Our regional plant-protection service treats small, wet and terraced plots that tractors cannot enter.
We ask for bids to design a battery-powered hexacopter for spraying crops. Contract and spares are bought by open tender.

1. Volume: 200 aircraft a year.
2. Carry 9 litres and spread it over about 1 hectare in one flight of 15 minutes. Land with at least 15% of the charge left.
3. Opposite rotor axes stand 1,500 mm apart, to suit our landing pads. Hovering with a full tank takes no more than 2,900 W.
4. Use our existing batteries: two packs of 22.2 V and 16 Ah, joined to give 44.4 V. Each is 195 × 76 × 66 mm, weighs 2.0 kg and has an XT90 socket.
5. With packs fitted and the tank empty, it weighs no more than 18 kg, so that two people can carry it.
6. It folds by hand, without tools or loose parts, into a van bay 1.2 × 1.2 m and 850 mm high.
7. It takes our stocked nozzle bodies (M10 × 1 inlet, 110° flat-fan tips) and 10 × 6 mm hose. The two nozzles stand at least 1.2 m apart, in the rotors' downwash, and do not drip when shut off.
8. The tank comes out by hand for rinsing. Wetted parts withstand common crop chemicals.
9. The main electrics are protected to IP43.
10. Fully loaded, it survives a landing on one side at twice its weight.
11. A motor can be changed in the field with hex keys. A replacement arm lines up without adjustment. Both are sold as single spares.
12. Works cost is below €6,000 without packs. The maker is a light metalworking shop. It cannot laminate carbon fibre and can pay only for small, simple moulds.

## Design

**What one hectare asks of the aircraft**

I budget 15.9 kg with packs, so take-off is 24.9 kg, or 244 N: 41 N for each rotor. Control needs reserve, so I size each rotor for 75 N, 1.8 times hover. The hard landing puts 2 × 244 = 488 N on one side.

**Decisions**

1. **Rotor size.** Six rotors on a 1,500 mm circle stand 750 mm apart. Propellers of 686 mm (27 in) leave 64 mm between discs. At 737 mm only 13 mm would be left. At 610 mm, hover power would rise by a factor of 686/610 to about 3,260 W, over the limit. With 2.22 m² of disc, ideal power is 244^1.5 / √(2 × 1.225 × 2.22) = 1,630 W, so 2,900 W assumes 56% overall efficiency.

2. **Direct drive.** With an assumed motor efficiency of 88%, hover at 2,900 rpm (304 rad/s) takes 2,900 × 0.88 / 6 / 304 = 1.4 N m per rotor. Full thrust takes 1.4 × 75/41 = 2.6 N m. The bought outer-rotor motor parts give 2.0 N m lasting and 3.2 N m peak, so no reducer is needed. Two 12 × 24 × 6 bearings carry the 75 N, against a static rating of about 1.5 kN each.

3. **Liquid below, electrics above.** The tank hangs under the hub, near its centre, so the balance hardly shifts as it empties. The packs lie above, under the canopy. The other way round, every leak would run onto the electrics. The 2 mm lower plate is the closed floor of their bay, sealed by sponge to the canopy and arms.

4. **Arms that thrust holds shut.** The arms fold down.
   - The hinge pin is 446 mm from the rotor, so peak thrust makes 33 N m. It presses the hinge blocks together 23 to 34 mm above the pin, with 1.0 to 1.5 kN.
   - With the latch's draw added, the 6 mm pin sees up to 1,700 / (2 × 28.3) = 30 MPa in double shear, against a shear yield of about 120.
   - If the arms folded up, a latch 42 mm from the pin would carry 800 N in flight, and its failure would lose the arm. Here it holds only the parked arm: 300 N × 42 mm = 12.6 N m, against about 3.4 N m of weight. A bought toggle with a safety catch is enough.
   - The pin stands 550 mm above the floor. The arm reaches 491 mm past it. The blades, turned across the arm and up to 9° askew to pass their neighbours, reach 517 mm, which leaves about 33 mm when folded. Legs that end 30 mm higher would leave only 3 mm, which any unevenness of the floor takes up.

5. **Aluminium tube for the arms.** Bought carbon tube of the same section would save about 0.4 kg over 3.7 m, but the cost limit favours drawn 6061-T6, 32 × 1 mm. Bending peaks at the outer hub clamp: 75 N × 584 mm / 732 mm³ = 60 MPa, against a yield of about 275.

6. **Arms that line up.** Two clamps hold each stub tube, 108 and 162 mm from the hub axis. A 3 mm dowel in the inner one sets the arm's roll and length.

7. **Leaning legs.** Upright legs under the hub would stand 295 mm apart and tip at about 17°, with the centre of mass some 480 mm up. Leaning them by 21.5° sets the skids 714 mm apart and raises that to about 37°. Legs are 7075-T6, 20 × 1 mm. Even with no help from the cross tubes, a leg at its socket sees 244 N × 189 mm / 270 mm³ = 171 MPa, against about 480. Bolt holes run fore and aft, near the neutral axis of this bending.

8. **Nozzles on their own booms.** Nozzles under the motors would need a 10 mm hose through the hinges of two arms, where the 14 mm way already holds three leads. Two booms on the rear legs sweep forward by 12°, which puts the tips nearly below the axes of the side rotors, 1,410 mm apart. Disc springs give each boom pivot about 2.1 N m of friction, against 0.7 N m for a full g sideways, so it needs no lock.

9. **Tank and pump.** The tank is HDPE, with room for about 12 litres (estimate). Its four threads are welded into blind pockets, so no fixing pierces the wall. Four thumb screws and a dry-break coupling release it to the rear. The diaphragm pump gives 1.1 L/min at 3.3 bar, so 9 litres last 8.2 minutes.

**Leads and hoses**

- The packs run in series through a 150 A fuse to a power board with six arm sockets. Hover draws 2,900 / 44.4 = 65 A.
- Each arm's leads run inside its tube. They pass 18 mm above the hinge pin, so folding takes up 18 × π/2 = 28 mm; 36 mm of slack is laid in.
- The speed controllers are potted and sit under the motors, behind a lid.
- Hose runs from tank to strainer, pump and tee, then under each boom to an anti-drip nozzle body.

**Making 200 a year**

- Hub, pump and lamp plates: laser-cut 7075 sheet, 2 mm, all flat.
- Tubes: sawn from three outside diameters (32, 20 and 16 mm) and drilled in jigs.
- Hinge blocks, clamps and motor seats: milled 6061. At 1,200 to 2,400 of each a year, casting dies are not worth their price.
- Motor bases, bells, leg sockets and plugs: turned, with bearing seats bored in line.
- Fans (1,200) and leg tees (800 pairs): moulded in glass-filled nylon. They are small and have no undercuts, so the tools stay simple.
- Canopy: 1.5 mm ASA, vacuum-formed over one raised tool. Tank: rotation-moulded in one piece, in a mould of two halves. Both avoid a large injection mould.

**Assembly and service**

1. Build the motors, then complete arms with hinge and latch, on the bench.
2. Fit leg sockets, posts, lower clamps, power board and seals to the lower plate.
3. Lay the arms on their dowels, plug them in, and fit clamp caps and upper plate.
4. Add braces, legs, skids, pump and cross tubes; slide in the tank; hang the booms.
5. Fit avionics and packs, plug in, and check each motor's direction with no blades on. Unplug the packs, then fit fans, propellers and canopy.

Before folding, and before any work on motors or blades, unplug the packs. To change a motor, take off the propeller, open the lid, unplug the motor and remove four M4 screws. To fold the aircraft, turn the blades across the arms and a few degrees askew, fix them there with the holders called for below, fold the booms, turn up the nozzle stalks, then release the latches.

**Check against the brief**

- 9 litres: met. One hectare: to be tested; it needs a 4 m swath at about 5 m/s.
- 15 minutes, 15% left: to be tested. Hover falls to 1,480 W when empty, so the flight takes about (2,900 + 1,480) / 2 × 0.25 = 547 of 710 Wh and leaves 23%.
- 1,500 mm between rotor axes: met.
- 2,900 W in hover: missed at my own weight estimate below, with about 3,110 W. At 15.9 kg: to be tested, with no margin.
- 18 kg: 15.9 kg budgeted, to be weighed. My estimate for the aluminium frame is less kind, at 17.1 kg. Take-off would then be 26.1 kg, over the 25 kg at which many flying rules tighten, and hover would need about 7% more power, which misses item 3. The flight would then leave only about 16% of the charge. The frame must therefore lose 1.2 kg before release, plus whatever the blade holders and the disconnect below add: which milled parts can be thinned has to be worked out, and carbon arm tubes, worth 0.4 kg of it, priced against the cost limit.
- Packs and 44.4 V: met. Full throttle draws about 168 A, above the fuse's rating, so it is for seconds only.
- Van bay: met, at about 1.01 × 0.98 m over the blades and 764 mm high. Folding by hand: missed. Nothing stops the blades at their folding angle, and about 6° further askew they still meet the floor; a blade cracked there may break in flight. Before release, each arm needs a captive holder that sets this angle. How it grips the blade, and where it stays in flight, clear of the propeller, has to be worked out. Unplugging the packs also means taking off the canopy and its three loose thumb screws, so a captive disconnect within reach from outside is needed too. The model doesn't have these changes yet: it still has the overweight frame, and it lacks the blade holders and the disconnect.
- Nozzles: 1,410 mm apart and below the rotor discs, met. The stems' M10 × 1 threads and the 10 × 6 mm hose fittings suit your stock: met. Drip: to be tested.
- Tank out by hand: met. Chemicals: to be tested, above all on the anodised aluminium nozzle stems.
- IP43: to be tested.
- Landing: the legs hold on paper. The 2 mm lower plate round the leg sockets is the doubtful place: without help from the cross tubes, each socket loads it with 244 N × 210 mm = 51 N m. Its stress there has to be worked out, and the plate thickened or backed if that is too high, before it is tested.
- Motor change: met. Single spares: met, as motor and arm are each built as one unit. A new arm needs no adjustment, but the upper plate must come off, so it is a workshop job.
- Cost: not costed; parts and labour must be priced against the €6,000 before release. Drawn aluminium tube, flat plates, bought latches, the formed canopy and the rotation-moulded tank serve it.

design.py (build123d, millimetres) builds the pieces and their assembly, and ends with product, the parts list, where each made piece names the folder of its shop programs. Its other words: bodies: what moves as one, the first standing still; joins: how the copies of a body hold; joints: a tree, each at 0 in the pose drawn; stops: copies that meet at the end of a range; cables: drawn only; order: each copy with the way it comes from, and how far; show: about six seconds of the product at work; carries: the load of its use; yearly: how many are made in a year; spec: the ratings, loads, sizes and flows of such a product; drives: what moves each axis; tools: tool points with their payload; balances: it walks, flies, swims or balances; tolerances: datums, sizes and fits that matter, by piece. Part 1 of 4:

FILE: design.py
"""Agricultural spraying hexacopter: six folding arms, 1,500 mm rotor diagonal, 9 litres of payload. The nose points to -y."""

import math
from functools import cache

from build123d import *


# ---- Layout
ARMS = 6
ROTOR_R = 750
ARM_Z = 565
SPLIT_R = 298  # where the two blocks of an arm's hinge meet
BLADE_ANGLES = (76, 147, 38, 94, 141, 34)
GLUE, SLIP = 0.25, 0.12  # play of a bonded tube or plug, and of a leg in its socket
LEAD_IN = 0.5
PITCH = {3: 0.5, 4: 0.7, 5: 0.8, 6: 1.0, 10: 1.0}
CLEAR = {3: 3.4, 4: 4.5, 5: 5.5, 6: 6.6}
DRILL_POINT = 140
PIN_HOLE, CLOSE_HOLE = 3.1, 3.2  # for a 3 mm screw or dowel that locates a tube: in the tube, and in the fitting round it
DISCS_D, DISCS_H, WASHER_T = 12.5, 3, 1  # every friction pivot has four disc springs DIN 2093 A 12.5 in pairs: 3.4 high when free, 1,200 N as fitted

# ---- Hub
PLATE_T, THIN_T = 2, 1.5
HUB_GAP = 42
HUB_FLOOR, HUB_CEILING = ARM_Z - HUB_GAP / 2, ARM_Z + HUB_GAP / 2
HUB_UNDER, HUB_TOP = HUB_FLOOR - PLATE_T, HUB_CEILING + PLATE_T
LOWER_HALF = [(46, -174, 150), (122, -198, 32), (182, -111, 300), (232, 0, 58), (181, 113, 300), (121, 201, 40), (30, 191, 200)]  # 2 outside the canopy's rim; it is the closed floor of the electrics' bay
UPPER_HALF = [(86, -163, 12), (146, -118, 12), (180, -30, 12), (180, 30, 12), (146, 118, 12), (92, 166, 12), (56, 178, 12)]
UPPER_WINDOW = [(62, 34, 5), (164, 36, 5), (142, 92, 5), (120, 92, 5), (120, 60, 5), (62, 60, 5)]
PLUG_WINDOW, ARM_WINDOW = (58, 96, -22, 22, 6), (118, 152, -15, 15, 6)
BOARD_WINDOW = (-22, 22, -112, -60, 8)
CLAMP_RS = (108, 162)
CLAMP_W, CLAMP_T, CLAMP_GAP, CLAMP_BOLT, PINCH_X, PINCH_SEAT, M4_DEEP = 60, 8, 0.5, 26, 19.5, 10, 9.5
DOWEL_D, DOWEL_L, KEY_WAY = 3, 8, 3.5  # the dowel that sets an arm's roll and length; holes for a key over the pinch screws
POST_D, POST_THREAD = 8, 10
POST_SPOTS = [(sx * x, sy * y) for x, y in ((128, 106), (30, 135)) for sx in (1, -1) for sy in (1, -1)]
STANDOFF_L, STANDOFF_D = 10, {3: 4.2, 4: 7.1}
DECK_Z = HUB_CEILING + STANDOFF_L  # trays, spray board and canopy stand at this height
GROMMET_HOLE, GROMMET_BORE = 30, 25  # every plug of the harness passes, the XT90 too
GLAND_HOLE, GLAND_BORE = 14, 3  # split grommets that seal on one lead; its plug passes the hole
MAIN_LEADS, MAIN_WAY, SIDE_WAY = [(10, 30), (-10, 30)], (0, 92), (38, -14)
UPPER_GROMMETS = [MAIN_WAY, SIDE_WAY, (-SIDE_WAY[0], SIDE_WAY[1])]
LOWER_GROMMETS = [(-74, -46), (188, 38)]
AERIALS, AERIAL_L, AERIAL_FOOT = [(184, 66), (-184, -66)], 70, 9  # they hang clear of the metal and of the tank

# ---- Boards and avionics
BOARD_T = 1.6
POWER_FLATS, POWER_Z = 116, HUB_UNDER + STANDOFF_L
POWER_HOLES = [(56 * math.cos(math.radians(a)), 56 * math.sin(math.radians(a))) for a in (30, 150, 210, 330)]
SOCKET_R, XT60_PIN, LEAD_HOLE = 50, 3.6, 4.4  # the pins of each arm's XT60 socket; holes for the 8 AWG leads
SPRAY_W, SPRAY_L, SPRAY_Y = 66, 72, -86
SPRAY_HOLES = [(sx * 29, sy * 32) for sx in (1, -1) for sy in (1, -1)]
AUX_PLUG, MODULE_PLUG, SENSE_PLUG, SPRAY_IN, SPRAY_OUT, SPRAY_LINK = (20, -24), (9, -24), (36, 1), (22, 26), (-20, 26), (0, 31)  # plugs, on their boards
MODULE, MODULE_Y = (40, 30, 12), -92
PILOT, PILOT_Y, PAD_T = (40, 56, 18), -14, 3
MAST_X, MAST_Y, MAST_D, MAST_L, PUCK_EAR = 33, 36, 8, 138, 3
MASTS = [(s * MAST_X, MAST_Y) for s in (1, -1)]  # two, so that the compass points ahead
RADIO, RADIO_Y = (24, 40, 10), 48
FUSE, FUSE_Y, FUSE_FOOT, FUSE_Z = (56, 20, 18), 130, 3, HUB_TOP + HUB_GAP
FUSE_POSTS = [(sx * 20, FUSE_Y - 15) for sx in (1, -1)]

# ---- Packs
PACK, PACK_X, PACK_PAD = (76, 195, 66), 82, (70, 186, 4)
TRAY_W, TRAY_L, TRAY_LIP, BEND_R = PACK[0], 198, 14, 2
TRAY_HOLES = [(sx * 29, sy * 70) for sx in (1, -1) for sy in (1, -1)]
TRAY_SLOT, TRAY_SLOT_YS = (52, 9), (-86, -54, -36, -18, 0, 18, 36, 54, 86)
STRAP_Y, STRAP_W, STRAP_T = 45, 20, 1.5

# ---- Canopy: half rings from the front centre line to the rear one
CANOPY_WALL, RIM_Z, BAND_Z, CROWN_Z = 1.5, 550, 592, 764
RIM = [(0, -172), (40, -173), (75, -180), (120, -196), (152, -154), (184, -102), (208, -50), (230, 0), (208, 50), (184, 102), (152, 154), (120, 200), (60, 192), (0, 188)]
BAND_TAPER = 0.985
FLARE = [(0, -136, 597), (30, -140, 597), (68, -166, 602), (118, -183, 604), (150, -148, 604), (176, -98, 604), (194, -48, 604), (210, 0, 604), (194, 50, 604), (176, 102, 604), (148, 148, 604), (114, 184, 602), (56, 156, 597), (0, 152, 597)]
WAIST = [(0, -131, 628), (26, -135, 628), (62, -156, 628), (116, -170, 628), (150, -142, 628), (164, -92, 628), (172, -45, 628), (178, 0, 628), (173, 52, 628), (166, 108, 628), (142, 144, 628), (106, 170, 628), (54, 152, 628), (0, 147, 628)]
SHOULDER = [(0, -126, 675), (24, -130, 675), (58, -148, 674), (112, -162, 670), (148, -136, 668), (152, -88, 673), (153, -42, 676), (154, 0, 677), (155, 55, 677), (156, 116, 677), (134, 140, 677), (100, 162, 677), (52, 147, 677), (0, 142, 677)]
CROWN = [(0, -2), (10, -2), (20, -4), (34, -5), (45, 2), (47, 14), (48, 28), (50, 42), (52, 58), (53, 80), (47, 90), (36, 95), (18, 95), (0, 95)]
CROWN_Y = 45
NOTCH_W, NOTCH_CORNER, ARCH_R, ARCH_RISE = 38, 8, 130, 11  # notches for the arms, and the arch over the tank's nose
SEAL, SEAL_SQUEEZE = 8, 2  # sponge between the rim and the lower plate
CUFF_R, CUFF_L, CUFF_SQUEEZE, CUFF_DRAFT, ARCH_SEAL_Y = 198, 25, 1.5, 0.5, -176  # sponge in the notches and in the arch
CANOPY_SCREWS = [(0, -153), (42, 168), (-42, 168)]  # the rear two
CANOPY_PAD_D = 16

# ---- Arm and hinge. x runs outward from the split, z up from the tube's axis
ARM_D, TUBE_WALL, SKID_WALL = 32, 1, 1.5
PIN_SET = 15  # a tube's pinning screw, from its end
BLOCK_W, BLOCK_TOP, BLOCK_LOW, BLOCK_EDGE = 38, 19, -21, 1.5
INNER_L, INNER_FLOOR, OUTER_L, OUTER_FLOOR = 36, 3, 48, 16
KNUCKLE_R = 6
PIVOT = (KNUCKLE_R, 0, BLOCK_LOW + KNUCKLE_R)
LUG_W, SLOT_PLAY, SLOT_DEEP = 18, 0.2, 13
HEEL, HEEL_TOE, HEEL_BLEND = 8, 6, 5.5  # the folded arm's stop, 14 below the pin
EAR_ROOM, ROOM_Z, ROOM_SLANT, ROOM_R = 0.3, -6, 25, 12  # beside the lug the split face stands back, so the fork's ears turn free
WAY_Z, WAY_D, WAY_BORE, WAY = 3, 19, 14, (-15.5, 15.5, -9, 15, 5.5)  # cable ways through the blocks, with grommets
PIN_D, PIN_STEP, PIN_THREAD, BUSH_D, BUSH_RIM, BUSH_FLANGE = 6, 8, 9.5, 8, 11.5, 1
STUB_R = 98
STUB_L = SPLIT_R - INNER_FLOOR - STUB_R
FOLD = 90
LEVER_PIN, LOOP_PIN, LOOP_BAR = (20, 0, 28), (36, 0, 26.5), (-12, 0, 27)
LATCH_T, LATCH_Y, LATCH_XS, KEEPER_X, WIRE_D, LOOP_Y = 1.5, 13.5, (20, 30), -25, 2.5, 9
LEVER_OPEN, LOOP_OPEN = 90, 110

# ---- Motor seat. x runs outward from the rotor's axis
SEAT_W, SEAT_LOW, SEAT_TOP, SEAT_REAR, SEAT_FRONT, SEAT_NOSE_R, SEAT_EDGE = 42, -18, 20, -50, 45, 16, 1
SEAT_FLOOR, SEAT_WALL, SEAT_DECK, POCKET_REAR, POCKET_R = -22, 2, 3, -19, 6
SEAT_WAY, PHASE_D = 24, 16
PLINTH, PLINTH_H = 33, 3  # holds the motor off the deck, so that air reaches every slot and vent
MOTOR_Z = SEAT_TOP + PLINTH_H
DRAIN_D, DRAIN_Z = 3, 8
FIN_T, FIN_REAR, FIN_FRONT, FIN_LOW, FIN_EYE, FIN_GROOVE = 4, -70, -26, -30, (-64, -24, 4), (5, 0.5)
LID_SCREWS, LID_SCREW_Z = (-3, 6, 15, 24), 2
SHEET_T, LID_FLANGE, LID_RISE, LID_PLAY, RELIEF = 2, (-8, 29), 7, 0.1, 2
ESC, ESC_X, ESC_BOSS = (52, 28, 14), 14, (20, 28)  # its leads and its socket are on top
PHASE_PLUG, PHASE_Y = (13, 16), 7
ARM_TUBE_L = ROTOR_R + SEAT_FLOOR - SPLIT_R - OUTER_FLOOR

# ---- Motor. z runs up from the seat's plinth
BEARING_BORE, BEARING_D, BEARING_W = 12, 24, 6  # 6901, clearance C3
JOURNAL_D, BEARING_SEAT = BEARING_BORE + 0.005, BEARING_D + 0.02  # the turning inner rings are pressed on; the outer rings slip in and are held by retaining compound
PILOT_D, PILOT_H, BASE_D, BASE_T, LIP_D = 28, 1.5, 80, 2, 21
STATOR_BORE, STATOR_D, STACK, COIL_OVER = 48, 79, (6, 16), 2.5
BASE_H, UPPER_BEARING = 18.5, 11
MOTOR_PCD, VENT_R, VENT_D = 36, 32, 12  # four M4 on a 36 circle
AIR_SLOT, AIR_R = (16, 5), 19
MOTOR_SCREWS = [(sx * MOTOR_PCD / 2 / math.sqrt(2), sy * MOTOR_PCD / 2 / math.sqrt(2)) for sx in (1, -1) for sy in (1, -1)]
SPACER_L = UPPER_BEARING - BEARING_W + PILOT_H
BELL_D, RING_BORE, RING_LOW, BELL_LOW, BELL_STEP, BELL_TOP = 86, 83, 3, 19.5, 22, 23
HUB_D, HUB_FLATS, FAN_TOP, WINDOW_R, WINDOW_D = 32, 29, 33, 29, 20
SHAFT_SEAT, SHAFT_HEAD, HEAD_LOW, PROP_BORE = 14, 16, 30, 10
FAN_D, FAN_T, FAN_RIBS, RIB_T, FAN_DRAFT = 88, 2, 10, 1.4, 1
FAN_CORD, FAN_LOW = 1.5, BELL_TOP + 1.2  # an O-ring lifts the fan against the propeller's seat, which so bears on the bell's hub alone
DISC_D, DISC_T, PROP_HUB, PROP_T, CAP_D, CAP_T = 44, 4, 36, 8, 32, 2
PROP_PCD = 23  # the propeller's standard seat: 10 bore, four M3 on a 23 circle
PROP_SCREWS = [(sx * PROP_PCD / 2 / math.sqrt(2), sy * PROP_PCD / 2 / math.sqrt(2)) for sx in (1, -1) for sy in (1, -1)]
PROP_Z = FAN_TOP + DISC_T
# radius, chord ahead and behind, thickness, pitch angle, height of the leading edge
BLADE = [(10, 11, 11, 6, 0, 3.5), (22, 12, 12, 6.4, 2, 4), (38, 13, 16, 6.4, 7, 5.5), (58, 16, 28, 6, 14, 7.5), (85, 21, 41, 6, 18.5, 9.5), (120, 24, 44, 5.5, 16.5, 10), (170, 27, 38, 4.5, 12, 9.5),
         (230, 28, 24, 3.6, 9, 9), (280, 26, 12, 2.8, 7.3, 8.5), (315, 22, 3, 2, 6.5, 8), (334, 17, -3, 1.4, 6, 7.6), (343, 12, -7, 0.9, 6, 7.2)]

# ---- Landing gear. A leg's z runs up its axis from the middle of the skid
GEAR_D, SKID_X, SKID_L, LEG_Y, LEAN = 20, 356.8, 730, 125, 21.5
SKID_Z = GEAR_D / 2
SIN, COS = math.sin(math.radians(LEAN)), math.cos(math.radians(LEAN))
LEG_TOP = (HUB_UNDER - SKID_Z) / COS
LEG_FOOT, LEG_L, FOOT_SCREW, SADDLE_LAND, SADDLE_TOP = 13, 540, 25, 6, 36
SKID_SEAT, SKID_ACCESS, SKID_CORE_L, LEG_CORE_TAIL, LEG_CORE_HEAD, CORE_NOTCH, CORE_THREAD = 2, 9, 60, 7, 2, (5, 3.5), 10
SLEEVE_D, SLEEVE_L, SLEEVE_HEAD, SLEEVE_NECK, SLEEVE_FLATS = 26, 56, 32, 18, 24
SLEEVE_FLOOR = LEG_TOP - LEG_FOOT - LEG_L - LEG_CORE_HEAD
SLEEVE_SCREWS = [(10 * math.cos(math.radians(a)), 10 * math.sin(math.radians(a))) for a in (60, 180, 300)]
BRACE_DROP, PLUG_COLLAR, PLUG_L, PLUG_PIN = 38, 2, 18, 14
BRACE_L = 2 * (LEG_Y - SLEEVE_FLATS / 2 - PLUG_COLLAR)
CROSS_D, CROSS_Z, CROSS_L = 16, 312, 444
CROSS_X, TEE_S = SKID_X - (CROSS_Z - SKID_Z) * SIN / COS, (CROSS_Z - SKID_Z) / COS
TEE_WALL, TEE_COLLAR, TEE_REACH, TEE_GAP, TEE_EAR, TEE_BOSS, TEE_PILOT = 3, 15, 40, 0.5, 4.5, 6.5, 2.3
TEE_BOLT, TEE_PAD, PAD_D = 30, 12.5, 8
TEE_SCREWS = [(-TEE_BOLT, 15.5), (-TEE_BOLT, -15.5), (17.5 * COS, 17.5 * SIN)]
TEE_BOLTS = [(-TEE_BOLT, 0), (0, 0)]  # through the cross tube, and through the leg

# ---- Tank: y, half width, bottom and top of each section
TANK_WALL, TANK_EDGE = 2.6, 4
TANK_ROWS = [(-206, 30, 386, 416), (-206, 70, 364, 436), (-188, 104, 338, 460), (-152, 114, 326, 468), (-114, 116, 325, 470), (-88, 150, 314, 472), (0, 160, 298, 476), (88, 154, 314, 474), (114, 118, 325, 470),
             (148, 112, 328, 466), (178, 80, 354, 446), (178, 30, 386, 416)]
EAR_X, EAR_Z, EAR_D = 160, 378, 30
INSERT_D, INSERT_TAPER, INSERT_L, INSERT_FLANGE, INSERT_T = 11, 0.6, 11, 22, 2  # spin-welded into blind pockets: the wall runs unbroken round them
FILLER, FILLER_TILT, FILLER_D, FILLER_BORE = (0, 172, 462), 45, 76, 50
SUMP_Z, SUMP_D, BREATHER, BREATHER_D, PORT_D = 292, 44, (0, -20, 480), 40, 12
TANK_OUT = [(0, 0, 30), (0, 60, 0), (0, 0, 14), (0, 400, 0)]  # with its thumb screws and hose off, it is lifted and drawn out to the rear
BRACKET_T, BRACKET_RING, BRACKET_EYE, BRACKET_EARS = 8, 24, 16, 22

# ---- Booms
BOOM_D, BOOM_L, BOOM_RISE, BOOM_SWEEP, BOOM_OUT = 16, 410, 10, 12, 38
BOOM_FOLD, STALK_FOLD = 90 - BOOM_SWEEP, 180  # the boom folds forward, and the stalk turns up about the boom
EYE_SHOULDER, EYE_COLLAR, EYE_PLUG, EYE_BACK, LAP = 8.05, 14, 18, 6.5, 0.5
EYE_PIN = EYE_COLLAR + EYE_PLUG / 2
BOLT_D, BOLT_L, BOLT_THREAD, BOLT_PLAY, THRUST_D, THRUST_T = 6, 16, 9.5, 0.05, 15, 2 * LAP  # shoulder screws ISO 7379 and bronze thrust washers
PIVOT_STACK = 2 * THRUST_T + EYE_BACK - LAP + DISCS_H
BOLT_SUNK = BOLT_L - PIVOT_STACK
END_HEAD, END_L, END_PIN = 8, 30, 25
BOOM_TUBE_L = BOOM_L - LAP - END_HEAD - EYE_COLLAR
COLLAR_LOW, COLLAR_T, COLLAR_R, COLLAR_BOLT, COLLAR_LUG = 19, 10, 14.5, LAP + BOLT_SUNK, -13
COLLAR_MID = COLLAR_LOW + COLLAR_T / 2
COLLAR_X, COLLAR_S = -BOOM_OUT - COLLAR_MID * math.tan(math.radians(LEAN - BOOM_RISE)), TEE_S + COLLAR_MID / math.cos(math.radians(LEAN - BOOM_RISE))
STALK_L, STEM_L, STEM_PIN, BARB_DROP, STEM_BORE = 62, 56, 8, 12, 6
STEM_TOP = -EYE_COLLAR - STALK_L
CLIP_X, CLIP_DROP, HOSE_D = 178, 36, 10

# ---- Pump plate: x forward, y up the legs, z outward
PUMP_S, PUMP_X, FILTER_X, PORT_Y, PORT_Z = 422.2, 58, -34, 22, 28
PUMP_SCREWS = [(PUMP_X + sx * 14, -22 + sy * 14) for sx in (1, -1) for sy in (1, -1)]
FILTER_SCREWS = [(FILTER_X + sx * 11, PORT_Y) for sx in (1, -1)]
SADDLE_W, SADDLE_T, SADDLE_BOLT, SADDLE_GAP = 38, 12, 14.5, 0.4
LAMP, LAMP_X, LAMP_SADDLE = (62, 42, 30), 20, -22

X, Y, Z = Vector(1, 0, 0), Vector(0, 1, 0), Vector(0, 0, 1)
CUT = Mode.SUBTRACT


# ---- Features that the pieces share

def rod(d, start, way, length, mode=Mode.ADD):
    add(Solid.make_cylinder(d / 2, length, Plane(start, z_dir=way)), mode=mode)


def cone(d0, d1, start, way, length, mode=Mode.ADD):
    add(Solid.make_cone(d0 / 2, d1 / 2, length, Plane(start, z_dir=way)), mode=mode)


def brick(x0, x1, y0, y1, z0, z1, mode=Mode.ADD):
    add(Solid.make_box(x1 - x0, y1 - y0, z1 - z0, Plane((x0, y0, z0))), mode=mode)


def bore(d, start, way, depth, lead_in=0):
    rod(d, start, way, depth, CUT)
    if lead_in:
        cone(d + 2 * lead_in, d, start, way, lead_in, CUT)


def point_of(d):
    """The height of a drill's point."""
    return d / 2 / math.tan(math.radians(DRILL_POINT / 2))


def drilled_for(size, depth):
    """How deep the core hole of a blind thread goes."""
    return depth + 3 * PITCH[size]


def tapped(size, start, way, depth):
    """A blind thread and its core hole."""
    core, deep = size - PITCH[size], drilled_for(size, depth)
    bore(size, start, way, depth)
    bore(core, start, way, deep)
    cone(core, 0, Vector(start) + way * deep, way, point_of(core), CUT)


def outline(corners, plane=Plane.XY):
    """A sketch from corners (x, y) or (x, y, radius)."""
    spots, runs = [Vector(c[0], c[1]) for c in corners], []
    for k, (corner, spot) in enumerate(zip(corners, spots)):
        back, on = (spots[k - 1] - spot).normalized(), (spots[(k + 1) % len(spots)] - spot).normalized()
        r, half = corner[2] if len(corner) > 2 else 0, math.radians(back.get_angle(on)) / 2
        runs.append([spot + back * (r / math.tan(half)), spot + (back + on).normalized() * (r / math.sin(half) - r), spot + on * (r / math.tan(half))] if r else [spot])
    edges = []
    for run, after in zip(runs, runs[1:] + runs[:1]):
        edges += [Edge.make_three_point_arc(*run)] if len(run) > 1 else []
        edges += [Edge.make_line(run[-1], after[0])] if (after[0] - run[-1]).length > 1e-5 else []
    return plane * Face(Wire(edges))


def oblong(x0, x1, y0, y1, r=0):
    return [(x0, y0, r), (x1, y0, r), (x1, y1, r), (x0, y1, r)]


def both_sides(half):
    return half + [(-x, *rest) for x, *rest in half[::-1]]


def quartered(corners):
    return [[(sx * x, sy * y, r) for x, y, r in corners] for sx in (1, -1) for sy in (1, -1)]


def prism(corners, low, high, plane=Plane.XY, mode=Mode.ADD):
    extrude(outline(corners, plane.offset(low)), high - low, dir=plane.z_dir, mode=mode)


def turned(profile, mode=Mode.ADD):
    """Revolves a profile of (diameter, z) about z."""
    revolve(outline([(d / 2, z) for d, z in profile], Plane.XZ), Axis.Z, mode=mode)


def barrel(d, z0, z1, edge=LEAD_IN):
    """The profile of one diameter with both ends chamfered."""
    return [(d - 2 * edge, z0), (d, z0 + edge), (d, z1 - edge), (d - 2 * edge, z1)]


def solid_profile(outside):
    return [(0, outside[0][1]), *outside, (0, outside[-1][1])]


def ring_of(count, radius, start=0):
    return [(radius * math.cos(math.radians(start + 360 * k / count)), radius * math.sin(math.radians(start + 360 * k / count))) for k in range(count)]


def skin(rows, wall, axis, shut):
    """A smooth solid inside a cage of half rings that are mirrored in x; with a wall, the room inside it. The last ring is a flat end, and so is the first if it is shut."""
    cage = [[Vector(p) for p in row] + [Vector(-x, y, z) for x, y, z in row[-2:0:-1]] for row in rows]
    count, last = len(cage[0]), len(cage) - 1

    def inset(j, i):
        if j == last or j == 0 and shut:
            return cage[j][i] + axis * (wall if j == 0 else -wall)
        normals = [((cage[j][(i + a) % count] - cage[j][i]) * a).cross((cage[j + b][i] - cage[j][i]) * b).normalized() for a in (1, -1) for b in (1, -1) if j + b >= 0]
        out = sum(normals, Vector()) / len(normals)
        out -= axis * (out.dot(axis) * (j == 0))
        return cage[j][i] - out * (wall / out.length ** 1.5)

    def span(a, b, c, first=False, final=False):
        return [a if first else (a + b) / 2, b, c if final else (b + c) / 2]

    rings = [[inset(j, i) for i in range(count)] for j in range(last + 1)]
    arcs = [[span(ring[i - 1], ring[i], ring[(i + 1) % count]) for i in range(count)] for ring in rings]
    faces = [Face.make_bezier_surface([span(*line, j == 1, j == last - 1) for line in zip(arcs[j - 1][i], arcs[j][i], arcs[j + 1][i])]) for j in range(1, last) for i in range(count)]
    return Solid(Shell(faces + [Face(Wire([Edge.make_bezier(*arc) for arc in end])) for end in (arcs[0], arcs[-1])]))


def tube(d, wall, length):
    rod(d, (0, 0, 0), Z, length)
    bore(d - 2 * wall, (0, 0, 0), Z, length)


def turn_xy(spot, angle):
    return tuple(Vector(*spot).rotate(Axis.Z, angle))[:2]


# ---- Hub

CLAMP_BOLTS = [turn_xy((r, s * CLAMP_BOLT), 60 * k) for k in range(ARMS) for r in CLAMP_RS for s in (1, -1)]
ARM_WINDOWS = [[(*turn_xy((x, y), 60 * k), r) for x, y, r in oblong(*ARM_WINDOW)] for k in range(ARMS)]
PINCH_SCREWS = [turn_xy((r, s * PINCH_X), 60 * k) for k in range(ARMS) for r in CLAMP_RS for s in (1, -1)]
SLEEVE_X = SKID_X - LEG_TOP * SIN
LEG_CORNERS = [(1, -1), (1, 1), (-1, 1), (-1, -1)]
SLEEVE_BOLTS = [(sx * (SLEEVE_X + x), sy * LEG_Y + y) for sx, sy in LEG_CORNERS for x, y in SLEEVE_SCREWS]
TRAY_STANDOFFS = [(s * PACK_X + x, y) for s in (1, -1) for x, y in TRAY_HOLES]
SPRAY_STANDOFFS = [(x, SPRAY_Y + y) for x, y in SPRAY_HOLES]


def pierce(spots, d, thickness):
    """Holes through a plate that lies on z = 0."""
    add([Solid.make_cylinder(d / 2, thickness, Plane((x, y, 0))) for x, y in spots], mode=CUT)


@cache
def make_lower_plate():
    with BuildPart() as plate:
        prism(both_sides(LOWER_HALF), 0, PLATE_T)
        pierce(CLAMP_BOLTS + POST_SPOTS + SLEEVE_BOLTS, CLEAR[4], PLATE_T)
        pierce(POWER_HOLES, STANDOFF_D[3], PLATE_T)
        pierce(LOWER_GROMMETS, GLAND_HOLE, PLATE_T)
        pierce(AERIALS, CLEAR[6], PLATE_T)
    return plate.part


@cache
def make_upper_plate():
    with BuildPart() as plate:
        prism(both_sides(UPPER_HALF), 0, PLATE_T)
        for window in quartered(UPPER_WINDOW) + quartered(oblong(*PLUG_WINDOW))[::2] + ARM_WINDOWS + [oblong(*BOARD_WINDOW)]:
            prism(window, 0, PLATE_T, mode=CUT)
        pierce(CLAMP_BOLTS + POST_SPOTS + FUSE_POSTS + MASTS, CLEAR[4], PLATE_T)
        pierce(PINCH_SCREWS, KEY_WAY, PLATE_T)
        pierce(TRAY_STANDOFFS + SPRAY_STANDOFFS, STANDOFF_D[3], PLATE_T)
        pierce(CANOPY_SCREWS, STANDOFF_D[4], PLATE_T)
        pierce(UPPER_GROMMETS, GROMMET_HOLE, PLATE_T)
    return plate.part


CLAMP_OUTLINE = both_sides([(PINCH_X + 4, CLAMP_GAP), (CLAMP_W / 2, 6, 3), (CLAMP_W / 2, HUB_GAP / 2, 1)])


def clamp_half(lower):
    """The tube's axis is z, the plate lies on +y. The cap takes the heads of both pinch screws, the lower half their threads and the dowel."""
    with BuildPart() as clamp:
        prism(CLAMP_OUTLINE, -CLAMP_T / 2, CLAMP_T / 2)
        bore(ARM_D, (0, 0, -CLAMP_T), Z, 2 * CLAMP_T)
        for s in (1, -1):
            bore(3 if lower else CLEAR[3], (s * PINCH_X, 0, 0), Y, HUB_GAP)
            bore(6, (s * PINCH_X, PINCH_SEAT, 0), Y, HUB_GAP)
            tapped(4, (s * CLAMP_BOLT, HUB_GAP / 2, 0), -Y, M4_DEEP)
        if lower:
            bore(DOWEL_D, (0, 0, 0), Y, HUB_GAP)
    return clamp.part


@cache
def make_tube_clamp():
    return clamp_half(True)


@cache
def make_clamp_cap():
    return clamp_half(False)


def pillar(d, length):
    with BuildPart() as post:
        turned(solid_profile(barrel(d, 0, length)))
        tapped(4, (0, 0, 0), Z, POST_THREAD)
        tapped(4, (0, 0, length), -Z, POST_THREAD)
    return post.part


@cache
def make_hub_post():
    return pillar(POST_D, HUB_GAP)


@cache
def make_mast():
    return pillar(MAST_D, MAST_L)


@cache
def make_battery_tray():
    end, outer = TRAY_L / 2 + THIN_T, BEND_R + THIN_T
    with BuildPart() as tray:
        prism([(-end, TRAY_LIP), (-end, 0, outer), (end, 0, outer), (end, TRAY_LIP), (TRAY_L / 2, TRAY_LIP), (TRAY_L / 2, THIN_T, BEND_R), (-TRAY_L / 2, THIN_T, BEND_R), (-TRAY_L / 2, TRAY_LIP)], -TRAY_W / 2, TRAY_W / 2, Plane.YZ)
        with BuildSketch():
            with Locations([(0, y) for y in TRAY_SLOT_YS]):
                SlotOverall(*TRAY_SLOT)
        extrude(amount=THIN_T, mode=CUT)
        pierce(TRAY_HOLES, CLEAR[3], THIN_T)
    return tray.part


POWER_OUTLINE = [(x, y, 4) for x, y in ring_of(6, POWER_FLATS / math.sqrt(3), 30)]
SPRAY_OUTLINE = oblong(-SPRAY_W / 2, SPRAY_W / 2, -SPRAY_L / 2, SPRAY_L / 2, 3)


@cache
def make_power_board():
    with BuildPart() as board:
        prism(POWER_OUTLINE, 0, BOARD_T)
        pierce(POWER_HOLES, 3.2, BOARD_T)
        pierce(MAIN_LEADS, LEAD_HOLE, BOARD_T)
        pierce([turn_xy((SOCKET_R, s * XT60_PIN), 60 * k) for k in range(ARMS) for s in (1, -1)], 2.7, BOARD_T)
    return board.part


@cache
def make_spray_board():
    with BuildPart() as board:
        prism(SPRAY_OUTLINE, 0, BOARD_T)
        pierce(SPRAY_HOLES, 3.2, BOARD_T)
    return board.part


@cache
def canopy_body(wall, skirt=6):
    """The canopy's outside or, with a wall, the room under it; it runs on below the rim."""
    def mix(a, b, f):
        return [tuple(p + (q - p) * f for p, q in zip(u, v)) for u, v in zip(a, b)]

    rim, band, crown = [(x, y, RIM_Z - skirt) for x, y in RIM], [(x * BAND_TAPER, y * BAND_TAPER, BAND_Z) for x, y in RIM], [(x, y, CROWN_Z) for x, y in CROWN]
    rows = [rim, mix(rim, band, 0.8), band, FLARE, WAIST, mix(WAIST, SHOULDER, 0.68), SHOULDER, mix(SHOULDER, crown, 0.12), mix(SHOULDER, crown, 0.88), crown, mix(crown, [(0, CROWN_Y, CROWN_Z)] * len(crown), 0.3)]
    with BuildPart() as body:
        add(skin(rows, wall, Z, False))
        for x, y in CANOPY_SCREWS:
            cone(CANOPY_PAD_D + 8 - 2 * wall, CANOPY_PAD_D - wall, (x, y, DECK_Z - 10), Z, 10 + CANOPY_WALL - wall)
    return body.part


NOTCH_FOOT = RIM_Z - ARM_Z
NOTCH = both_sides([(NOTCH_W / 2 + NOTCH_CORNER, NOTCH_FOOT - 5), (NOTCH_W / 2 + NOTCH_CORNER, NOTCH_FOOT), (NOTCH_W / 2, NOTCH_FOOT, NOTCH_CORNER), (NOTCH_W / 2, NOTCH_W / 2, NOTCH_W / 2)])


@cache
def make_canopy():
    outside, room = canopy_body(0), canopy_body(CANOPY_WALL)
    with BuildPart() as canopy:
        add(outside)
        split(bisect_by=Plane.XY.offset(RIM_Z))
        add(room, mode=CUT)
        for k in range(ARMS):
            way = X.rotate(Axis.Z, 60 * k)
            prism(NOTCH, 170, 250, Plane((0, 0, ARM_Z), x_dir=Z.cross(way), z_dir=way), CUT)
        bore(2 * ARCH_R, (0, -150, RIM_Z + ARCH_RISE - ARCH_R), -Y, 50)
        for x, y in CANOPY_SCREWS:
            bore(CLEAR[4], (x, y, DECK_Z - 1), Z, 4)
    return canopy.part


CUFF_HALF, CUFF_GAP = NOTCH_W / 2 + CUFF_SQUEEZE, 10
CUFF_FOOT = CUFF_HALF + 4


def cuff_section(shrink, z):
    """An arch that stands astride a tube, with a foot under each corner of the notch."""
    half, low, r = CUFF_HALF - shrink, shrink - ARM_D / 2, ARM_D / 2 - 0.25 + shrink
    with BuildSketch() as section:
        add(outline(both_sides([(CUFF_FOOT - shrink, low), (CUFF_FOOT - shrink, low + 3 - 2 * shrink), (half, low + 5, 6), (half, half, half)])))
        Circle(r, mode=CUT)
        with Locations((0, -r)):
            Rectangle(2 * (CUFF_GAP + shrink), 2 * r, mode=CUT)
    return Pos(0, 0, z) * section.face().outer_wire()


@cache
def make_arm_cuff():
    ends = [cuff_section(0, 0), cuff_section(CUFF_L * math.tan(math.radians(CUFF_DRAFT)), CUFF_L)]
    with BuildPart() as cuff:
        add(Solid.make_loft(ends, True))
    return cuff.part


@cache
def make_arch_seal():
    """Stands on y = 0, which is the level of the rim."""
    with BuildPart() as seal:
        rod(2 * (ARCH_R + SEAL_SQUEEZE), (0, ARCH_RISE - ARCH_R, 0), Z, SEAL)
        brick(-50, 50, 0, ARCH_R, 0, SEAL, Mode.INTERSECT)
    return seal.part


# ---- Arm

def holed_tube(d, wall, length, holes):
    """holes: (z, the side) for a pin in one wall."""
    with BuildPart() as part:
        tube(d, wall, length)
        for z, side in holes:
            bore(PIN_HOLE, (0, 0, z), side, d)
    return part.part


STUB_HOLES = [(CLAMP_RS[0] - STUB_R, X), (STUB_L - PIN_SET, -Y)]
ARM_HOLES = [(PIN_SET, -Y), (ARM_TUBE_L - PIN_SET, -Y)]


@cache
def make_stub_tube():
    return holed_tube(ARM_D, TUBE_WALL, STUB_L, STUB_HOLES)


@cache
def make_arm_tube():
    return holed_tube(ARM_D, TUBE_WALL, ARM_TUBE_L, ARM_HOLES)


BLOCK_SECTION = oblong(-BLOCK_W / 2, BLOCK_W / 2, BLOCK_LOW, BLOCK_TOP, BLOCK_EDGE)
HEEL_LOW, FORK = BLOCK_LOW - HEEL, (-LUG_W / 2 - BUSH_FLANGE - SLOT_PLAY, LUG_W / 2 + BUSH_FLANGE)
HEELED_SECTION = both_sides([(LUG_W / 2, HEEL_LOW, BLOCK_EDGE), (LUG_W / 2, BLOCK_LOW, HEEL_BLEND), (BLOCK_W / 2, BLOCK_LOW, BLOCK_EDGE), (BLOCK_W / 2, BLOCK_TOP, BLOCK_EDGE)])
HEEL_SLOPE = [(-INNER_L, BLOCK_LOW - 1), (-HEEL_TOE, HEEL_LOW)]
LUG_SIDE = [(0, BLOCK_LOW), (2 * KNUCKLE_R, BLOCK_LOW, KNUCKLE_R), (2 * KNUCKLE_R, BLOCK_LOW + 2 * KNUCKLE_R, KNUCKLE_R), (0, BLOCK_LOW + 2 * KNUCKLE_R)]
ROOM_Y = BLOCK_W / 2 + 1
ROOM_SIDE = [(ROOM_Y, ROOM_Z + (ROOM_Y - LUG_W / 2) / math.tan(math.radians(ROOM_SLANT))), (LUG_W / 2, ROOM_Z, ROOM_R), (LUG_W / 2, HEEL_LOW), (ROOM_Y, HEEL_LOW)]
WAY_SECTION = oblong(*WAY)
INNER_PIN_X, OUTER_PIN_X = -INNER_FLOOR - PIN_SET, OUTER_FLOOR + PIN_SET


@cache
def make_inner_hinge_block():
    with BuildPart() as block:
        prism(HEELED_SECTION, -INNER_L, 0, Plane.YZ)
        prism([*HEEL_SLOPE, (-INNER_L, HEEL_LOW)], -BLOCK_W, BLOCK_W, Plane.XZ, CUT)
        prism(LUG_SIDE, -LUG_W / 2, LUG_W / 2, Plane.XZ)
        bore(ARM_D + GLUE, (-INNER_L, 0, 0), X, INNER_L - INNER_FLOOR, LEAD_IN)
        bore(WAY_D, (0, 0, WAY_Z), -X, INNER_L)
        bore(BUSH_D, Vector(PIVOT) - Y * LUG_W, Y, 2 * LUG_W)
        bore(3, (INNER_PIN_X, 0, 0), -Y, BLOCK_W)
        for s in (1, -1):
            prism([(s * y, *rest) for y, *rest in ROOM_SIDE], -EAR_ROOM, 0, Plane.YZ, CUT)
            bore(3, (KEEPER_X, s * LATCH_Y, 0), Z, BLOCK_TOP)
    return block.part


@cache
def make_outer_hinge_block():
    with BuildPart() as block:
        prism(BLOCK_SECTION, 0, OUTER_L, Plane.YZ)
        prism([(0, BLOCK_LOW, KNUCKLE_R), (OUTER_L, BLOCK_LOW), (OUTER_L, BLOCK_TOP), (0, BLOCK_TOP)], -BLOCK_W, BLOCK_W, Plane.XZ, Mode.INTERSECT)
        bore(ARM_D + GLUE, (OUTER_L, 0, 0), -X, OUTER_L - OUTER_FLOOR, LEAD_IN)
        prism(WAY_SECTION, 0, SLOT_DEEP, Plane.YZ, CUT)
        bore(WAY_D, (0, 0, WAY_Z), X, OUTER_FLOOR)
        brick(0, SLOT_DEEP, *FORK, BLOCK_LOW, 0, CUT)
        bore(PIN_STEP, Vector(PIVOT) - Y * (BLOCK_W / 2), Y, BLOCK_W / 2, 0.3)
        bore(PIN_D, PIVOT, Y, BLOCK_W / 2)
        bore(3, (OUTER_PIN_X, 0, 0), -Y, BLOCK_W)
        for x in LATCH_XS:
            for s in (1, -1):
                bore(3, (x, s * LATCH_Y, 0), Z, BLOCK_TOP)
    return block.part


PIN_HEAD, PIN_GRIP, PIN_RELIEF, PIN_SLOT = BLOCK_W / 2 - FORK[1], BLOCK_W + DISCS_H, (3.8, 1.5), 1.5
PIN_PROFILE = [(4, -PIN_GRIP - PIN_THREAD), (5, LEAD_IN - PIN_GRIP - PIN_THREAD), (5, -PIN_GRIP), (PIN_D - 0.03, -PIN_GRIP), (PIN_D - 0.03, -PIN_HEAD), (PIN_STEP - 0.03, -PIN_HEAD), (PIN_STEP - 0.03, -LEAD_IN), (PIN_STEP - 1, 0)]


@cache
def make_hinge_pin():
    """Its step slides in one ear, and disc springs behind the other ear draw it against the bushes. The nut is tight on its shoulder."""
    (neck, wide), end = PIN_RELIEF, -PIN_GRIP
    with BuildPart() as pin:
        turned(solid_profile(PIN_PROFILE))
        turned([(neck, end), (PIN_D, end), (PIN_D, end - wide), (neck, end - wide)], CUT)
        brick(-PIN_STEP, PIN_STEP, -PIN_SLOT / 2, PIN_SLOT / 2, -PIN_SLOT, 0, CUT)
    return pin.part


BUSH_BORE = PIN_D + 0.05  # closes by 0.02 when pressed in
BUSH_PROFILE = [(BUSH_D - 0.6, -8.5), (BUSH_D + 0.03, -8), (BUSH_D + 0.03, 0), (BUSH_RIM, 0), (BUSH_RIM, BUSH_FLANGE)]


@cache
def make_hinge_bush():
    with BuildPart() as bush:
        turned(solid_profile(BUSH_PROFILE))
        bore(BUSH_BORE, (0, 0, BUSH_FLANGE), -Z, 12, 0.15)
    return bush.part


SEAT_PLAN = [(SEAT_REAR, -SEAT_W / 2, 2), (SEAT_FRONT, -SEAT_W / 2, SEAT_NOSE_R), (SEAT_FRONT, SEAT_W / 2, SEAT_NOSE_R), (SEAT_REAR, SEAT_W / 2, 2)]
POCKET_Y, POCKET_FRONT = SEAT_W / 2 - SEAT_WALL, SEAT_FRONT - SEAT_WALL
POCKET_PLAN = [(POCKET_REAR, -POCKET_Y, POCKET_R), (POCKET_FRONT, -POCKET_Y, SEAT_NOSE_R - SEAT_WALL), (POCKET_FRONT, POCKET_Y, SEAT_NOSE_R - SEAT_WALL), (POCKET_REAR, POCKET_Y, POCKET_R)]
PLINTH_PLAN = oblong(-PLINTH / 2, PLINTH / 2, -PLINTH / 2, PLINTH / 2, 3)
SEAT_PIN_X, RECESS_D, RECESS_DEEP = SEAT_FLOOR - PIN_SET, PILOT_D + 0.1, PILOT_H + 0.2


@cache
def make_motor_seat():
    wide, deep = FIN_GROOVE
    with BuildPart() as seat:
        prism(SEAT_PLAN, SEAT_LOW, SEAT_TOP)
        chamfer(seat.edges().group_by(Axis.Z)[0] + seat.edges().group_by(Axis.Z)[-1], SEAT_EDGE)
        prism(PLINTH_PLAN, SEAT_TOP, MOTOR_Z)
        prism(POCKET_PLAN, SEAT_LOW, SEAT_TOP - SEAT_DECK, mode=CUT)
        prism(oblong(SEAT_REAR - wide, FIN_FRONT + wide / 2, -wide / 2, wide / 2, wide / 2), SEAT_LOW, SEAT_LOW + deep, mode=CUT)
        bore(ARM_D + GLUE, (SEAT_REAR, 0, 0), X, SEAT_FLOOR - SEAT_REAR, 0.3)
        bore(SEAT_WAY, (SEAT_FLOOR, 0, 0), X, 6)
        bore(RECESS_D, (0, 0, MOTOR_Z), -Z, RECESS_DEEP, 0.3)
        bore(LIP_D, (0, 0, 0), Z, MOTOR_Z)
        bore(PHASE_D, (VENT_R, 0, 0), Z, MOTOR_Z)
        pierce(MOTOR_SCREWS, CLEAR[4], MOTOR_Z)
        bore(3, (SEAT_PIN_X, 0, 0), -Y, SEAT_W)
        bore(DRAIN_D, (SEAT_FRONT, 0, DRAIN_Z), -X, 2 * SEAT_WALL)
        for x in LID_SCREWS:
            bore(CLEAR[3], (x, -SEAT_W, LID_SCREW_Z), Y, 2 * SEAT_W)
    return seat.part


@cache
def make_seat_fin():
    """Drawn as seen from the side; it is bonded in the groove under the seat."""
    under_tube, top = -ARM_D / 2 - GLUE, SEAT_LOW + FIN_GROOVE[1]
    with BuildPart() as fin:
        prism([(FIN_REAR, under_tube, 1), (FIN_REAR, FIN_LOW, 3), (FIN_REAR + 10, FIN_LOW, 10), (FIN_FRONT, SEAT_LOW - 1.5, 1), (FIN_FRONT, top), (SEAT_REAR, top), (SEAT_REAR, under_tube)], 0, FIN_T)
        pierce([FIN_EYE[:2]], FIN_EYE[2], FIN_T)
    return fin.part


LID_Y, LID_GAP = POCKET_Y - LID_PLAY, 0.3
LID_FLAT = LID_Y - SHEET_T - BEND_R  # half width between the bends


def lid_plan(reach):
    """The lid's blank, with flanges that end at y = reach."""
    side, root, (a, b) = POCKET_Y - LID_GAP, LID_FLAT - 1, LID_FLANGE
    half = [(POCKET_FRONT - LID_GAP, root - 1, 8), (b, root - 1), (b, reach), (a, reach), (a, root, 0.9), (a - RELIEF, root, 0.9), (a - RELIEF, side), (POCKET_REAR + LID_GAP, side, POCKET_R)]
    return half + [(x, -y, *r) for x, y, *r in half[::-1]]


@cache
def make_seat_lid():
    low, outer = SEAT_LOW, BEND_R + SHEET_T
    with BuildPart() as lid:
        prism(lid_plan(LID_FLAT), low, low + SHEET_T)
        inner = LID_Y - SHEET_T
        prism([(-LID_Y, LID_RISE), (-LID_Y, low, outer), (LID_Y, low, outer), (LID_Y, LID_RISE), (inner, LID_RISE), (inner, low + SHEET_T, BEND_R), (-inner, low + SHEET_T, BEND_R), (-inner, LID_RISE)], *LID_FLANGE, Plane.YZ)
        for x in LID_SCREWS:
            bore(3, (x, -SEAT_W, LID_SCREW_Z), Y, 2 * SEAT_W)
    return lid.part


# ---- Motor and rotor

BEARING_TOP = UPPER_BEARING + BEARING_W
BASE_PROFILE = [(PILOT_D - 0.6, -PILOT_H), (PILOT_D, -PILOT_H + 0.3), (PILOT_D, 0), (BASE_D, 0), (BASE_D, BASE_T), (STATOR_BORE + 3, BASE_T), (STATOR_BORE + 3, STACK[0]), (STATOR_BORE - 0.04, STACK[0]),
                (STATOR_BORE - 0.04, BASE_H - LEAD_IN), (STATOR_BORE - 1, BASE_H)]
BASE_BORE = [(BEARING_D + 0.6, -PILOT_H), (BEARING_SEAT, -PILOT_H + 0.3), (BEARING_SEAT, BEARING_TOP), (LIP_D, BEARING_TOP), (LIP_D, BASE_H)]
BASE_THREAD = 8


@cache
def make_motor_base():
    with BuildPart() as base:
        turned(BASE_PROFILE + BASE_BORE[::-1])
        for x, y in MOTOR_SCREWS:
            tapped(4, (x, y, 0), Z, BASE_THREAD)
        pierce(ring_of(6, VENT_R), VENT_D, BASE_T)
        with BuildSketch():
            with PolarLocations(AIR_R, 4):
                SlotOverall(*AIR_SLOT, rotation=90)
        extrude(amount=BASE_H, mode=CUT)
    return base.part


OUTER_SPACER, INNER_SPACER = (BEARING_D - 0.1, LIP_D), (15, BEARING_BORE + 0.1)


def spacer(d, hole):
    with BuildPart() as ring:
        tube(d, (d - hole) / 2, SPACER_L)
    return ring.part


@cache
def make_outer_bearing_spacer():
    return spacer(*OUTER_SPACER)


@cache
def make_inner_bearing_spacer():
    return spacer(*INNER_SPACER)


SHAFT_END, SHAFT_THREAD = -PILOT_H + 0.5, 11
SHAFT_PROFILE = [(BEARING_BORE - 1, SHAFT_END), (JOURNAL_D, SHAFT_END + LEAD_IN), (JOURNAL_D, BEARING_TOP), (SHAFT_SEAT - 0.4, BEARING_TOP), (SHAFT_SEAT + 0.04, BEARING_TOP + 0.8), (SHAFT_SEAT + 0.04, HEAD_LOW),
                 (SHAFT_HEAD, HEAD_LOW), (SHAFT_HEAD, FAN_TOP - 0.2), (PROP_BORE - 0.05, FAN_TOP - 0.2), (PROP_BORE - 0.05, PROP_Z + 6), (PROP_BORE - 1, PROP_Z + 6.5)]


@cache
def make_motor_shaft():
    with BuildPart() as shaft:
        turned(solid_profile(SHAFT_PROFILE))
        tapped(5, (0, 0, SHAFT_END), Z, SHAFT_THREAD)
    return shaft.part


BELL_PROFILE = [(RING_BORE - 1, BELL_LOW), (RING_BORE - 0.05, BELL_LOW + LEAD_IN), (RING_BORE - 0.05, BELL_STEP), (BELL_D, BELL_STEP), (BELL_D, BELL_TOP), (HUB_D, BELL_TOP), (HUB_D, FAN_TOP - LEAD_IN), (HUB_D - 1, FAN_TOP)]
BELL_BORE = [(SHAFT_SEAT, BELL_LOW), (SHAFT_SEAT, HEAD_LOW - 0.3), (SHAFT_SEAT + 0.6, HEAD_LOW), (SHAFT_HEAD + 0.4, HEAD_LOW), (SHAFT_HEAD + 0.4, FAN_TOP)]
BELL_THREAD = 8


@cache
def make_motor_bell():
    with BuildPart() as bell:
        turned(BELL_PROFILE + BELL_BORE[::-1])
        for s in (1, -1):
            brick(-HUB_D, HUB_D, *sorted((s * HUB_FLATS / 2, s * HUB_D)), BELL_TOP, FAN_TOP, CUT)
        pierce(ring_of(6, WINDOW_R), WINDOW_D, BELL_TOP)
        for x, y in PROP_SCREWS:
            tapped(3, (x, y, FAN_TOP), -Z, BELL_THREAD)
    return bell.part


def fan_collar(grow, z):
    """The bell's hub with its two flats, grown all round."""
    r, flat = HUB_D / 2 + grow, HUB_FLATS / 2 + grow
    x = math.sqrt(r * r - flat * flat)
    return Wire([Edge.make_line((x, flat, z), (-x, flat, z)), Edge.make_three_point_arc((-x, flat, z), (-r, 0, z), (-x, -flat, z)),
                 Edge.make_line((-x, -flat, z), (x, -flat, z)), Edge.make_three_point_arc((x, -flat, z), (r, 0, z), (x, flat, z))])


@cache
def make_cooling_fan():
    """A closed dish with radial ribs under it and an open rim."""
    under, rib_h = FAN_TOP - FAN_T, FAN_TOP - FAN_T - FAN_LOW
    lean = rib_h * math.tan(math.radians(FAN_DRAFT))
    with BuildPart() as fan:
        turned([(0, under), (FAN_D, under), (FAN_D, FAN_TOP - 0.8), (FAN_D - 3, FAN_TOP), (0, FAN_TOP)])
        add(Solid.make_loft([fan_collar(1.7, FAN_LOW), fan_collar(1.7 + lean, under)], True))
        rib = Solid.make_loft([outline(oblong(HUB_FLATS / 2, BELL_D / 2 - k * lean, -RIB_T / 2 + k * lean, RIB_T / 2 - k * lean), Plane.XY.offset(z)).outer_wire() for k, z in ((1, FAN_LOW), (0, under))], True)
        with PolarLocations(0, FAN_RIBS):
            add(rib)
        add(Solid.make_loft([fan_collar(0.3, FAN_LOW), fan_collar(0.12, FAN_TOP)], True), mode=CUT)
    return fan.part


def propeller_disc(d, thickness, hole):
    with BuildPart() as disc:
        rod(d, (0, 0, 0), Z, thickness)
        pierce([(0, 0)], hole, thickness)
        pierce(PROP_SCREWS, CLEAR[3], thickness)
    return disc.part


@cache
def make_propeller_seat():
    return propeller_disc(DISC_D, DISC_T, PROP_BORE + 0.3)


@cache
def make_propeller_cap():
    return propeller_disc(CAP_D, CAP_T, 6)


# ---- Landing gear

GEAR_BORE = GEAR_D - 2 * TUBE_WALL
BRACE_S = LEG_TOP - BRACE_DROP
LEG_HOLES = [(TEE_S, PIN_HOLE), (COLLAR_S, PIN_HOLE), (BRACE_S, CLEAR[5])]  # fore and aft, where a landing hardly strains the tube


@cache
def make_leg():
    with BuildPart() as leg:
        tube(GEAR_D, TUBE_WALL, LEG_L)
        bore(CLEAR[3], (0, 0, FOOT_SCREW - LEG_FOOT), -X, GEAR_D)
        for s, d in LEG_HOLES:
            bore(d, (0, -GEAR_D, s - LEG_FOOT), Y, 2 * GEAR_D)
    return leg.part


@cache
def make_skid():
    """The legs stand on +x; their screws go in from the other side and seat in a core."""
    with BuildPart() as skid:
        tube(GEAR_D, SKID_WALL, SKID_L)
        for s in (1, -1):
            bore(CLEAR[5], (0, 0, SKID_L / 2 + s * LEG_Y), X, GEAR_D)
            bore(SKID_ACCESS, (0, 0, SKID_L / 2 + s * LEG_Y), -X, GEAR_D)
    return skid.part


SKID_CORE_D, LEG_CORE_D = GEAR_D - 2 * SKID_WALL - GLUE, GEAR_BORE - GLUE
SKID_CORE_PROFILE = barrel(SKID_CORE_D, -SKID_CORE_L / 2, SKID_CORE_L / 2)
LEG_END = LEG_FOOT + LEG_L - BRACE_S
LEG_CORE_PROFILE = [*barrel(LEG_CORE_D, -LEG_CORE_TAIL, LEG_END)[:2], (LEG_CORE_D, LEG_END), *barrel(GEAR_D - GLUE, LEG_END - LEAD_IN, LEG_END + LEG_CORE_HEAD)[1:]]


def tube_core(profile, in_skid):
    """Bonded into a tube where a bolt crosses it, so that the bolt clamps solid metal. The notch in its end is in line with the bolt, for the tool that turns it to the tube's holes."""
    top, (wide, deep) = profile[-1][1], CORE_NOTCH
    with BuildPart() as core:
        turned(solid_profile(profile))
        bore(CLEAR[5], (GEAR_D, 0, 0), -X, 2 * GEAR_D)
        if in_skid:
            bore(SKID_ACCESS, (SKID_SEAT, 0, 0), -X, GEAR_D)
            tapped(4, (0, 0, top), -Z, CORE_THREAD)
        prism(oblong(-wide / 2, wide / 2, top - deep, top + wide, wide / 2), -GEAR_D, GEAR_D, Plane.YZ, CUT)
    return core.part

@cache
def make_skid_core():
    """Set dry, on a keyed rod that screws into it and stops on the skid's end; the adhesive is then injected through the skid's holes."""
    return tube_core(SKID_CORE_PROFILE, True)


@cache
def make_leg_core():
    """Its head stops on the leg's end."""
    return tube_core(LEG_CORE_PROFILE, False)


BRACE_HOLES = [(z, X) for z in (PLUG_PIN - PLUG_COLLAR, BRACE_L - PLUG_PIN + PLUG_COLLAR)]
CROSS_BOLTS = [CROSS_L / 2 + s * x for s in (1, -1) for x in (CROSS_X - TEE_BOLT, EAR_X + INSERT_T + BRACKET_T / 2)]  # tees and brackets, all in one plane


@cache
def make_side_brace():
    return holed_tube(GEAR_D, TUBE_WALL, BRACE_L, BRACE_HOLES)


@cache
def make_cross_tube():
    return holed_tube(CROSS_D, TUBE_WALL, CROSS_L, [(z, side) for z in CROSS_BOLTS for side in (X, -X)])


FOOT_PROFILE = [(GEAR_D, SADDLE_LAND), (GEAR_D, LEG_FOOT), (GEAR_BORE - GLUE, LEG_FOOT), (GEAR_BORE - GLUE, SADDLE_TOP - LEAD_IN), (GEAR_BORE - GLUE - 1, SADDLE_TOP)]


@cache
def make_leg_foot():
    """Bonded into the leg; its saddle sits on the skid."""
    with BuildPart() as foot:
        turned(solid_profile(FOOT_PROFILE))
        bore(GEAR_D, (0, -GEAR_D, 0), Y, 2 * GEAR_D)
        bore(5, (0, 0, 0), Z, SADDLE_TOP)
        bore(3, (0, 0, FOOT_SCREW), -X, GEAR_D)
    return foot.part


BRACE_PLUG_PROFILE = [(GEAR_D, 0), (GEAR_D, PLUG_COLLAR), (GEAR_BORE - GLUE, PLUG_COLLAR), (GEAR_BORE - GLUE, PLUG_L - LEAD_IN), (GEAR_BORE - GLUE - 1, PLUG_L)]


@cache
def make_brace_plug():
    with BuildPart() as plug:
        turned(solid_profile(BRACE_PLUG_PROFILE))
        bore(5, (0, 0, 0), Z, PLUG_L)
        bore(3, (0, 0, PLUG_PIN), X, GEAR_D)
    return plug.part


SLEEVE_PROFILE = [(SLEEVE_D - 1, -SLEEVE_L), (SLEEVE_D, -SLEEVE_L + LEAD_IN), (SLEEVE_D, -SLEEVE_NECK - 3), (SLEEVE_HEAD, -SLEEVE_NECK), (SLEEVE_HEAD, 7)]
SLEEVE_FACE = Plane((0, 0, 0), x_dir=(COS, 0, -SIN), z_dir=(SIN, 0, COS))  # lies on the lower plate
SLEEVE_FLAT_L = 24


@cache
def make_leg_socket():
    with BuildPart() as socket:
        turned(solid_profile(SLEEVE_PROFILE))
        split(bisect_by=SLEEVE_FACE, keep=Keep.BOTTOM)
        bore(GEAR_D + SLIP, (0, 0, -SLEEVE_L), Z, SLEEVE_L - SLEEVE_FLOOR, LEAD_IN)
        for s in (1, -1):
            brick(-GEAR_D, GEAR_D, *sorted((s * SLEEVE_FLATS / 2, s * GEAR_D)), -BRACE_DROP - SLEEVE_FLAT_L / 2, -BRACE_DROP + SLEEVE_FLAT_L / 2, CUT)
        bore(CLEAR[5], (0, -GEAR_D, -BRACE_DROP), Y, 2 * GEAR_D)
        for x, y in SLEEVE_SCREWS:
            tapped(4, SLEEVE_FACE.from_local_coords((x, y)), -SLEEVE_FACE.z_dir, M4_DEEP)
    return socket.part


LEG_WAY = Vector(-SIN, COS, 0)  # in a tee: x outward, y up


def along_leg(out, up):
    return (out * COS - up * SIN, out * SIN + up * COS)


def tee_half(side):
    """Half of the tee that clamps a cross tube to a leg. Its ends lean in for draft."""
    leg_r, cross_r, ear, draft = GEAR_D / 2 + TEE_WALL, CROSS_D / 2 + TEE_WALL, TEE_EAR, math.tan(math.radians(1.5))
    (ex, ey), tip = TEE_SCREWS[0], 17.5 + ear
    flange = [(ex - ear, ey + ear, 3.5), (ex - ear, -ey - ear, 3.5), (ex + ear, -ey - ear, 3.5), (-16, -12), along_leg(0, -12), along_leg(leg_r - 1, -12), (*along_leg(tip, -ear), 3), (*along_leg(tip, ear), 3),
              along_leg(leg_r - 1, 12), along_leg(0, 12), (-20, 12), (ex + ear, ey + ear, 3.5)]
    with BuildPart() as tee:
        rod(2 * leg_r, LEG_WAY * -TEE_COLLAR, LEG_WAY, 2 * TEE_COLLAR)
        rod(2 * cross_r, (0, 0, 0), -X, TEE_REACH)
        for s in (1, -1):
            add(Plane(LEG_WAY * (s * TEE_COLLAR), x_dir=LEG_WAY.cross(Z), z_dir=LEG_WAY * s + Z * (side * draft)) * Solid.make_box(2 * leg_r + 1, 30, 2, Plane((-leg_r - 0.5, -15, 0))), mode=CUT)
        add(Plane(X * -TEE_REACH, x_dir=Y, z_dir=-X + Z * (side * draft)) * Solid.make_box(30, 30, 2, Plane((-15, -15, 0))), mode=CUT)
        prism(flange, *sorted((side * TEE_GAP, side * (TEE_GAP + TEE_WALL))))
        cone(PAD_D + 0.6, PAD_D, (-TEE_BOLT, 0, 0), Z * side, TEE_PAD)
        split(bisect_by=Plane.XY.offset(side * TEE_GAP), keep=Keep.TOP if side > 0 else Keep.BOTTOM)
        bore(GEAR_D, LEG_WAY * -30, LEG_WAY, 60)
        bore(CROSS_D, (0, 0, 0), -X, 60)
        bore(PAD_D, (0, 0, side * TEE_PAD), Z * side, TEE_WALL)
        for x, y in TEE_BOLTS:
            bore(CLOSE_HOLE, (x, y, 0), Z * side, TEE_PAD)
        for x, y in TEE_SCREWS:
            if side > 0:
                bore(CLEAR[3], (x, y, 0), Z, cross_r)
            else:
                cone(7, 6.8, (x, y, -TEE_GAP - TEE_WALL), -Z, TEE_BOSS)
                cone(TEE_PILOT - 0.1, TEE_PILOT + 0.1, (x, y, -TEE_GAP), -Z, TEE_WALL + TEE_BOSS, CUT)
    return tee.part


@cache
def make_tee_half_a():
    return tee_half(1)


@cache
def make_tee_half_b():
    return tee_half(-1)


# ---- Tank

FILLER_WAY = Z.rotate(Axis.X, -FILLER_TILT)
EARS = [Vector(sx * EAR_X, sy * LEG_Y, EAR_Z) for sx, sy in LEG_CORNERS]
# face, its normal, diameter, depth and blend
TANK_BOSSES = [(Vector(FILLER), FILLER_WAY, FILLER_D, 50, 6), (Vector(0, 0, SUMP_Z), -Z, SUMP_D, 30, 2), (Vector(BREATHER), Z, BREATHER_D, 25, 2), *[(ear, X * (ear.X / EAR_X), EAR_D, 75, 6) for ear in EARS]]
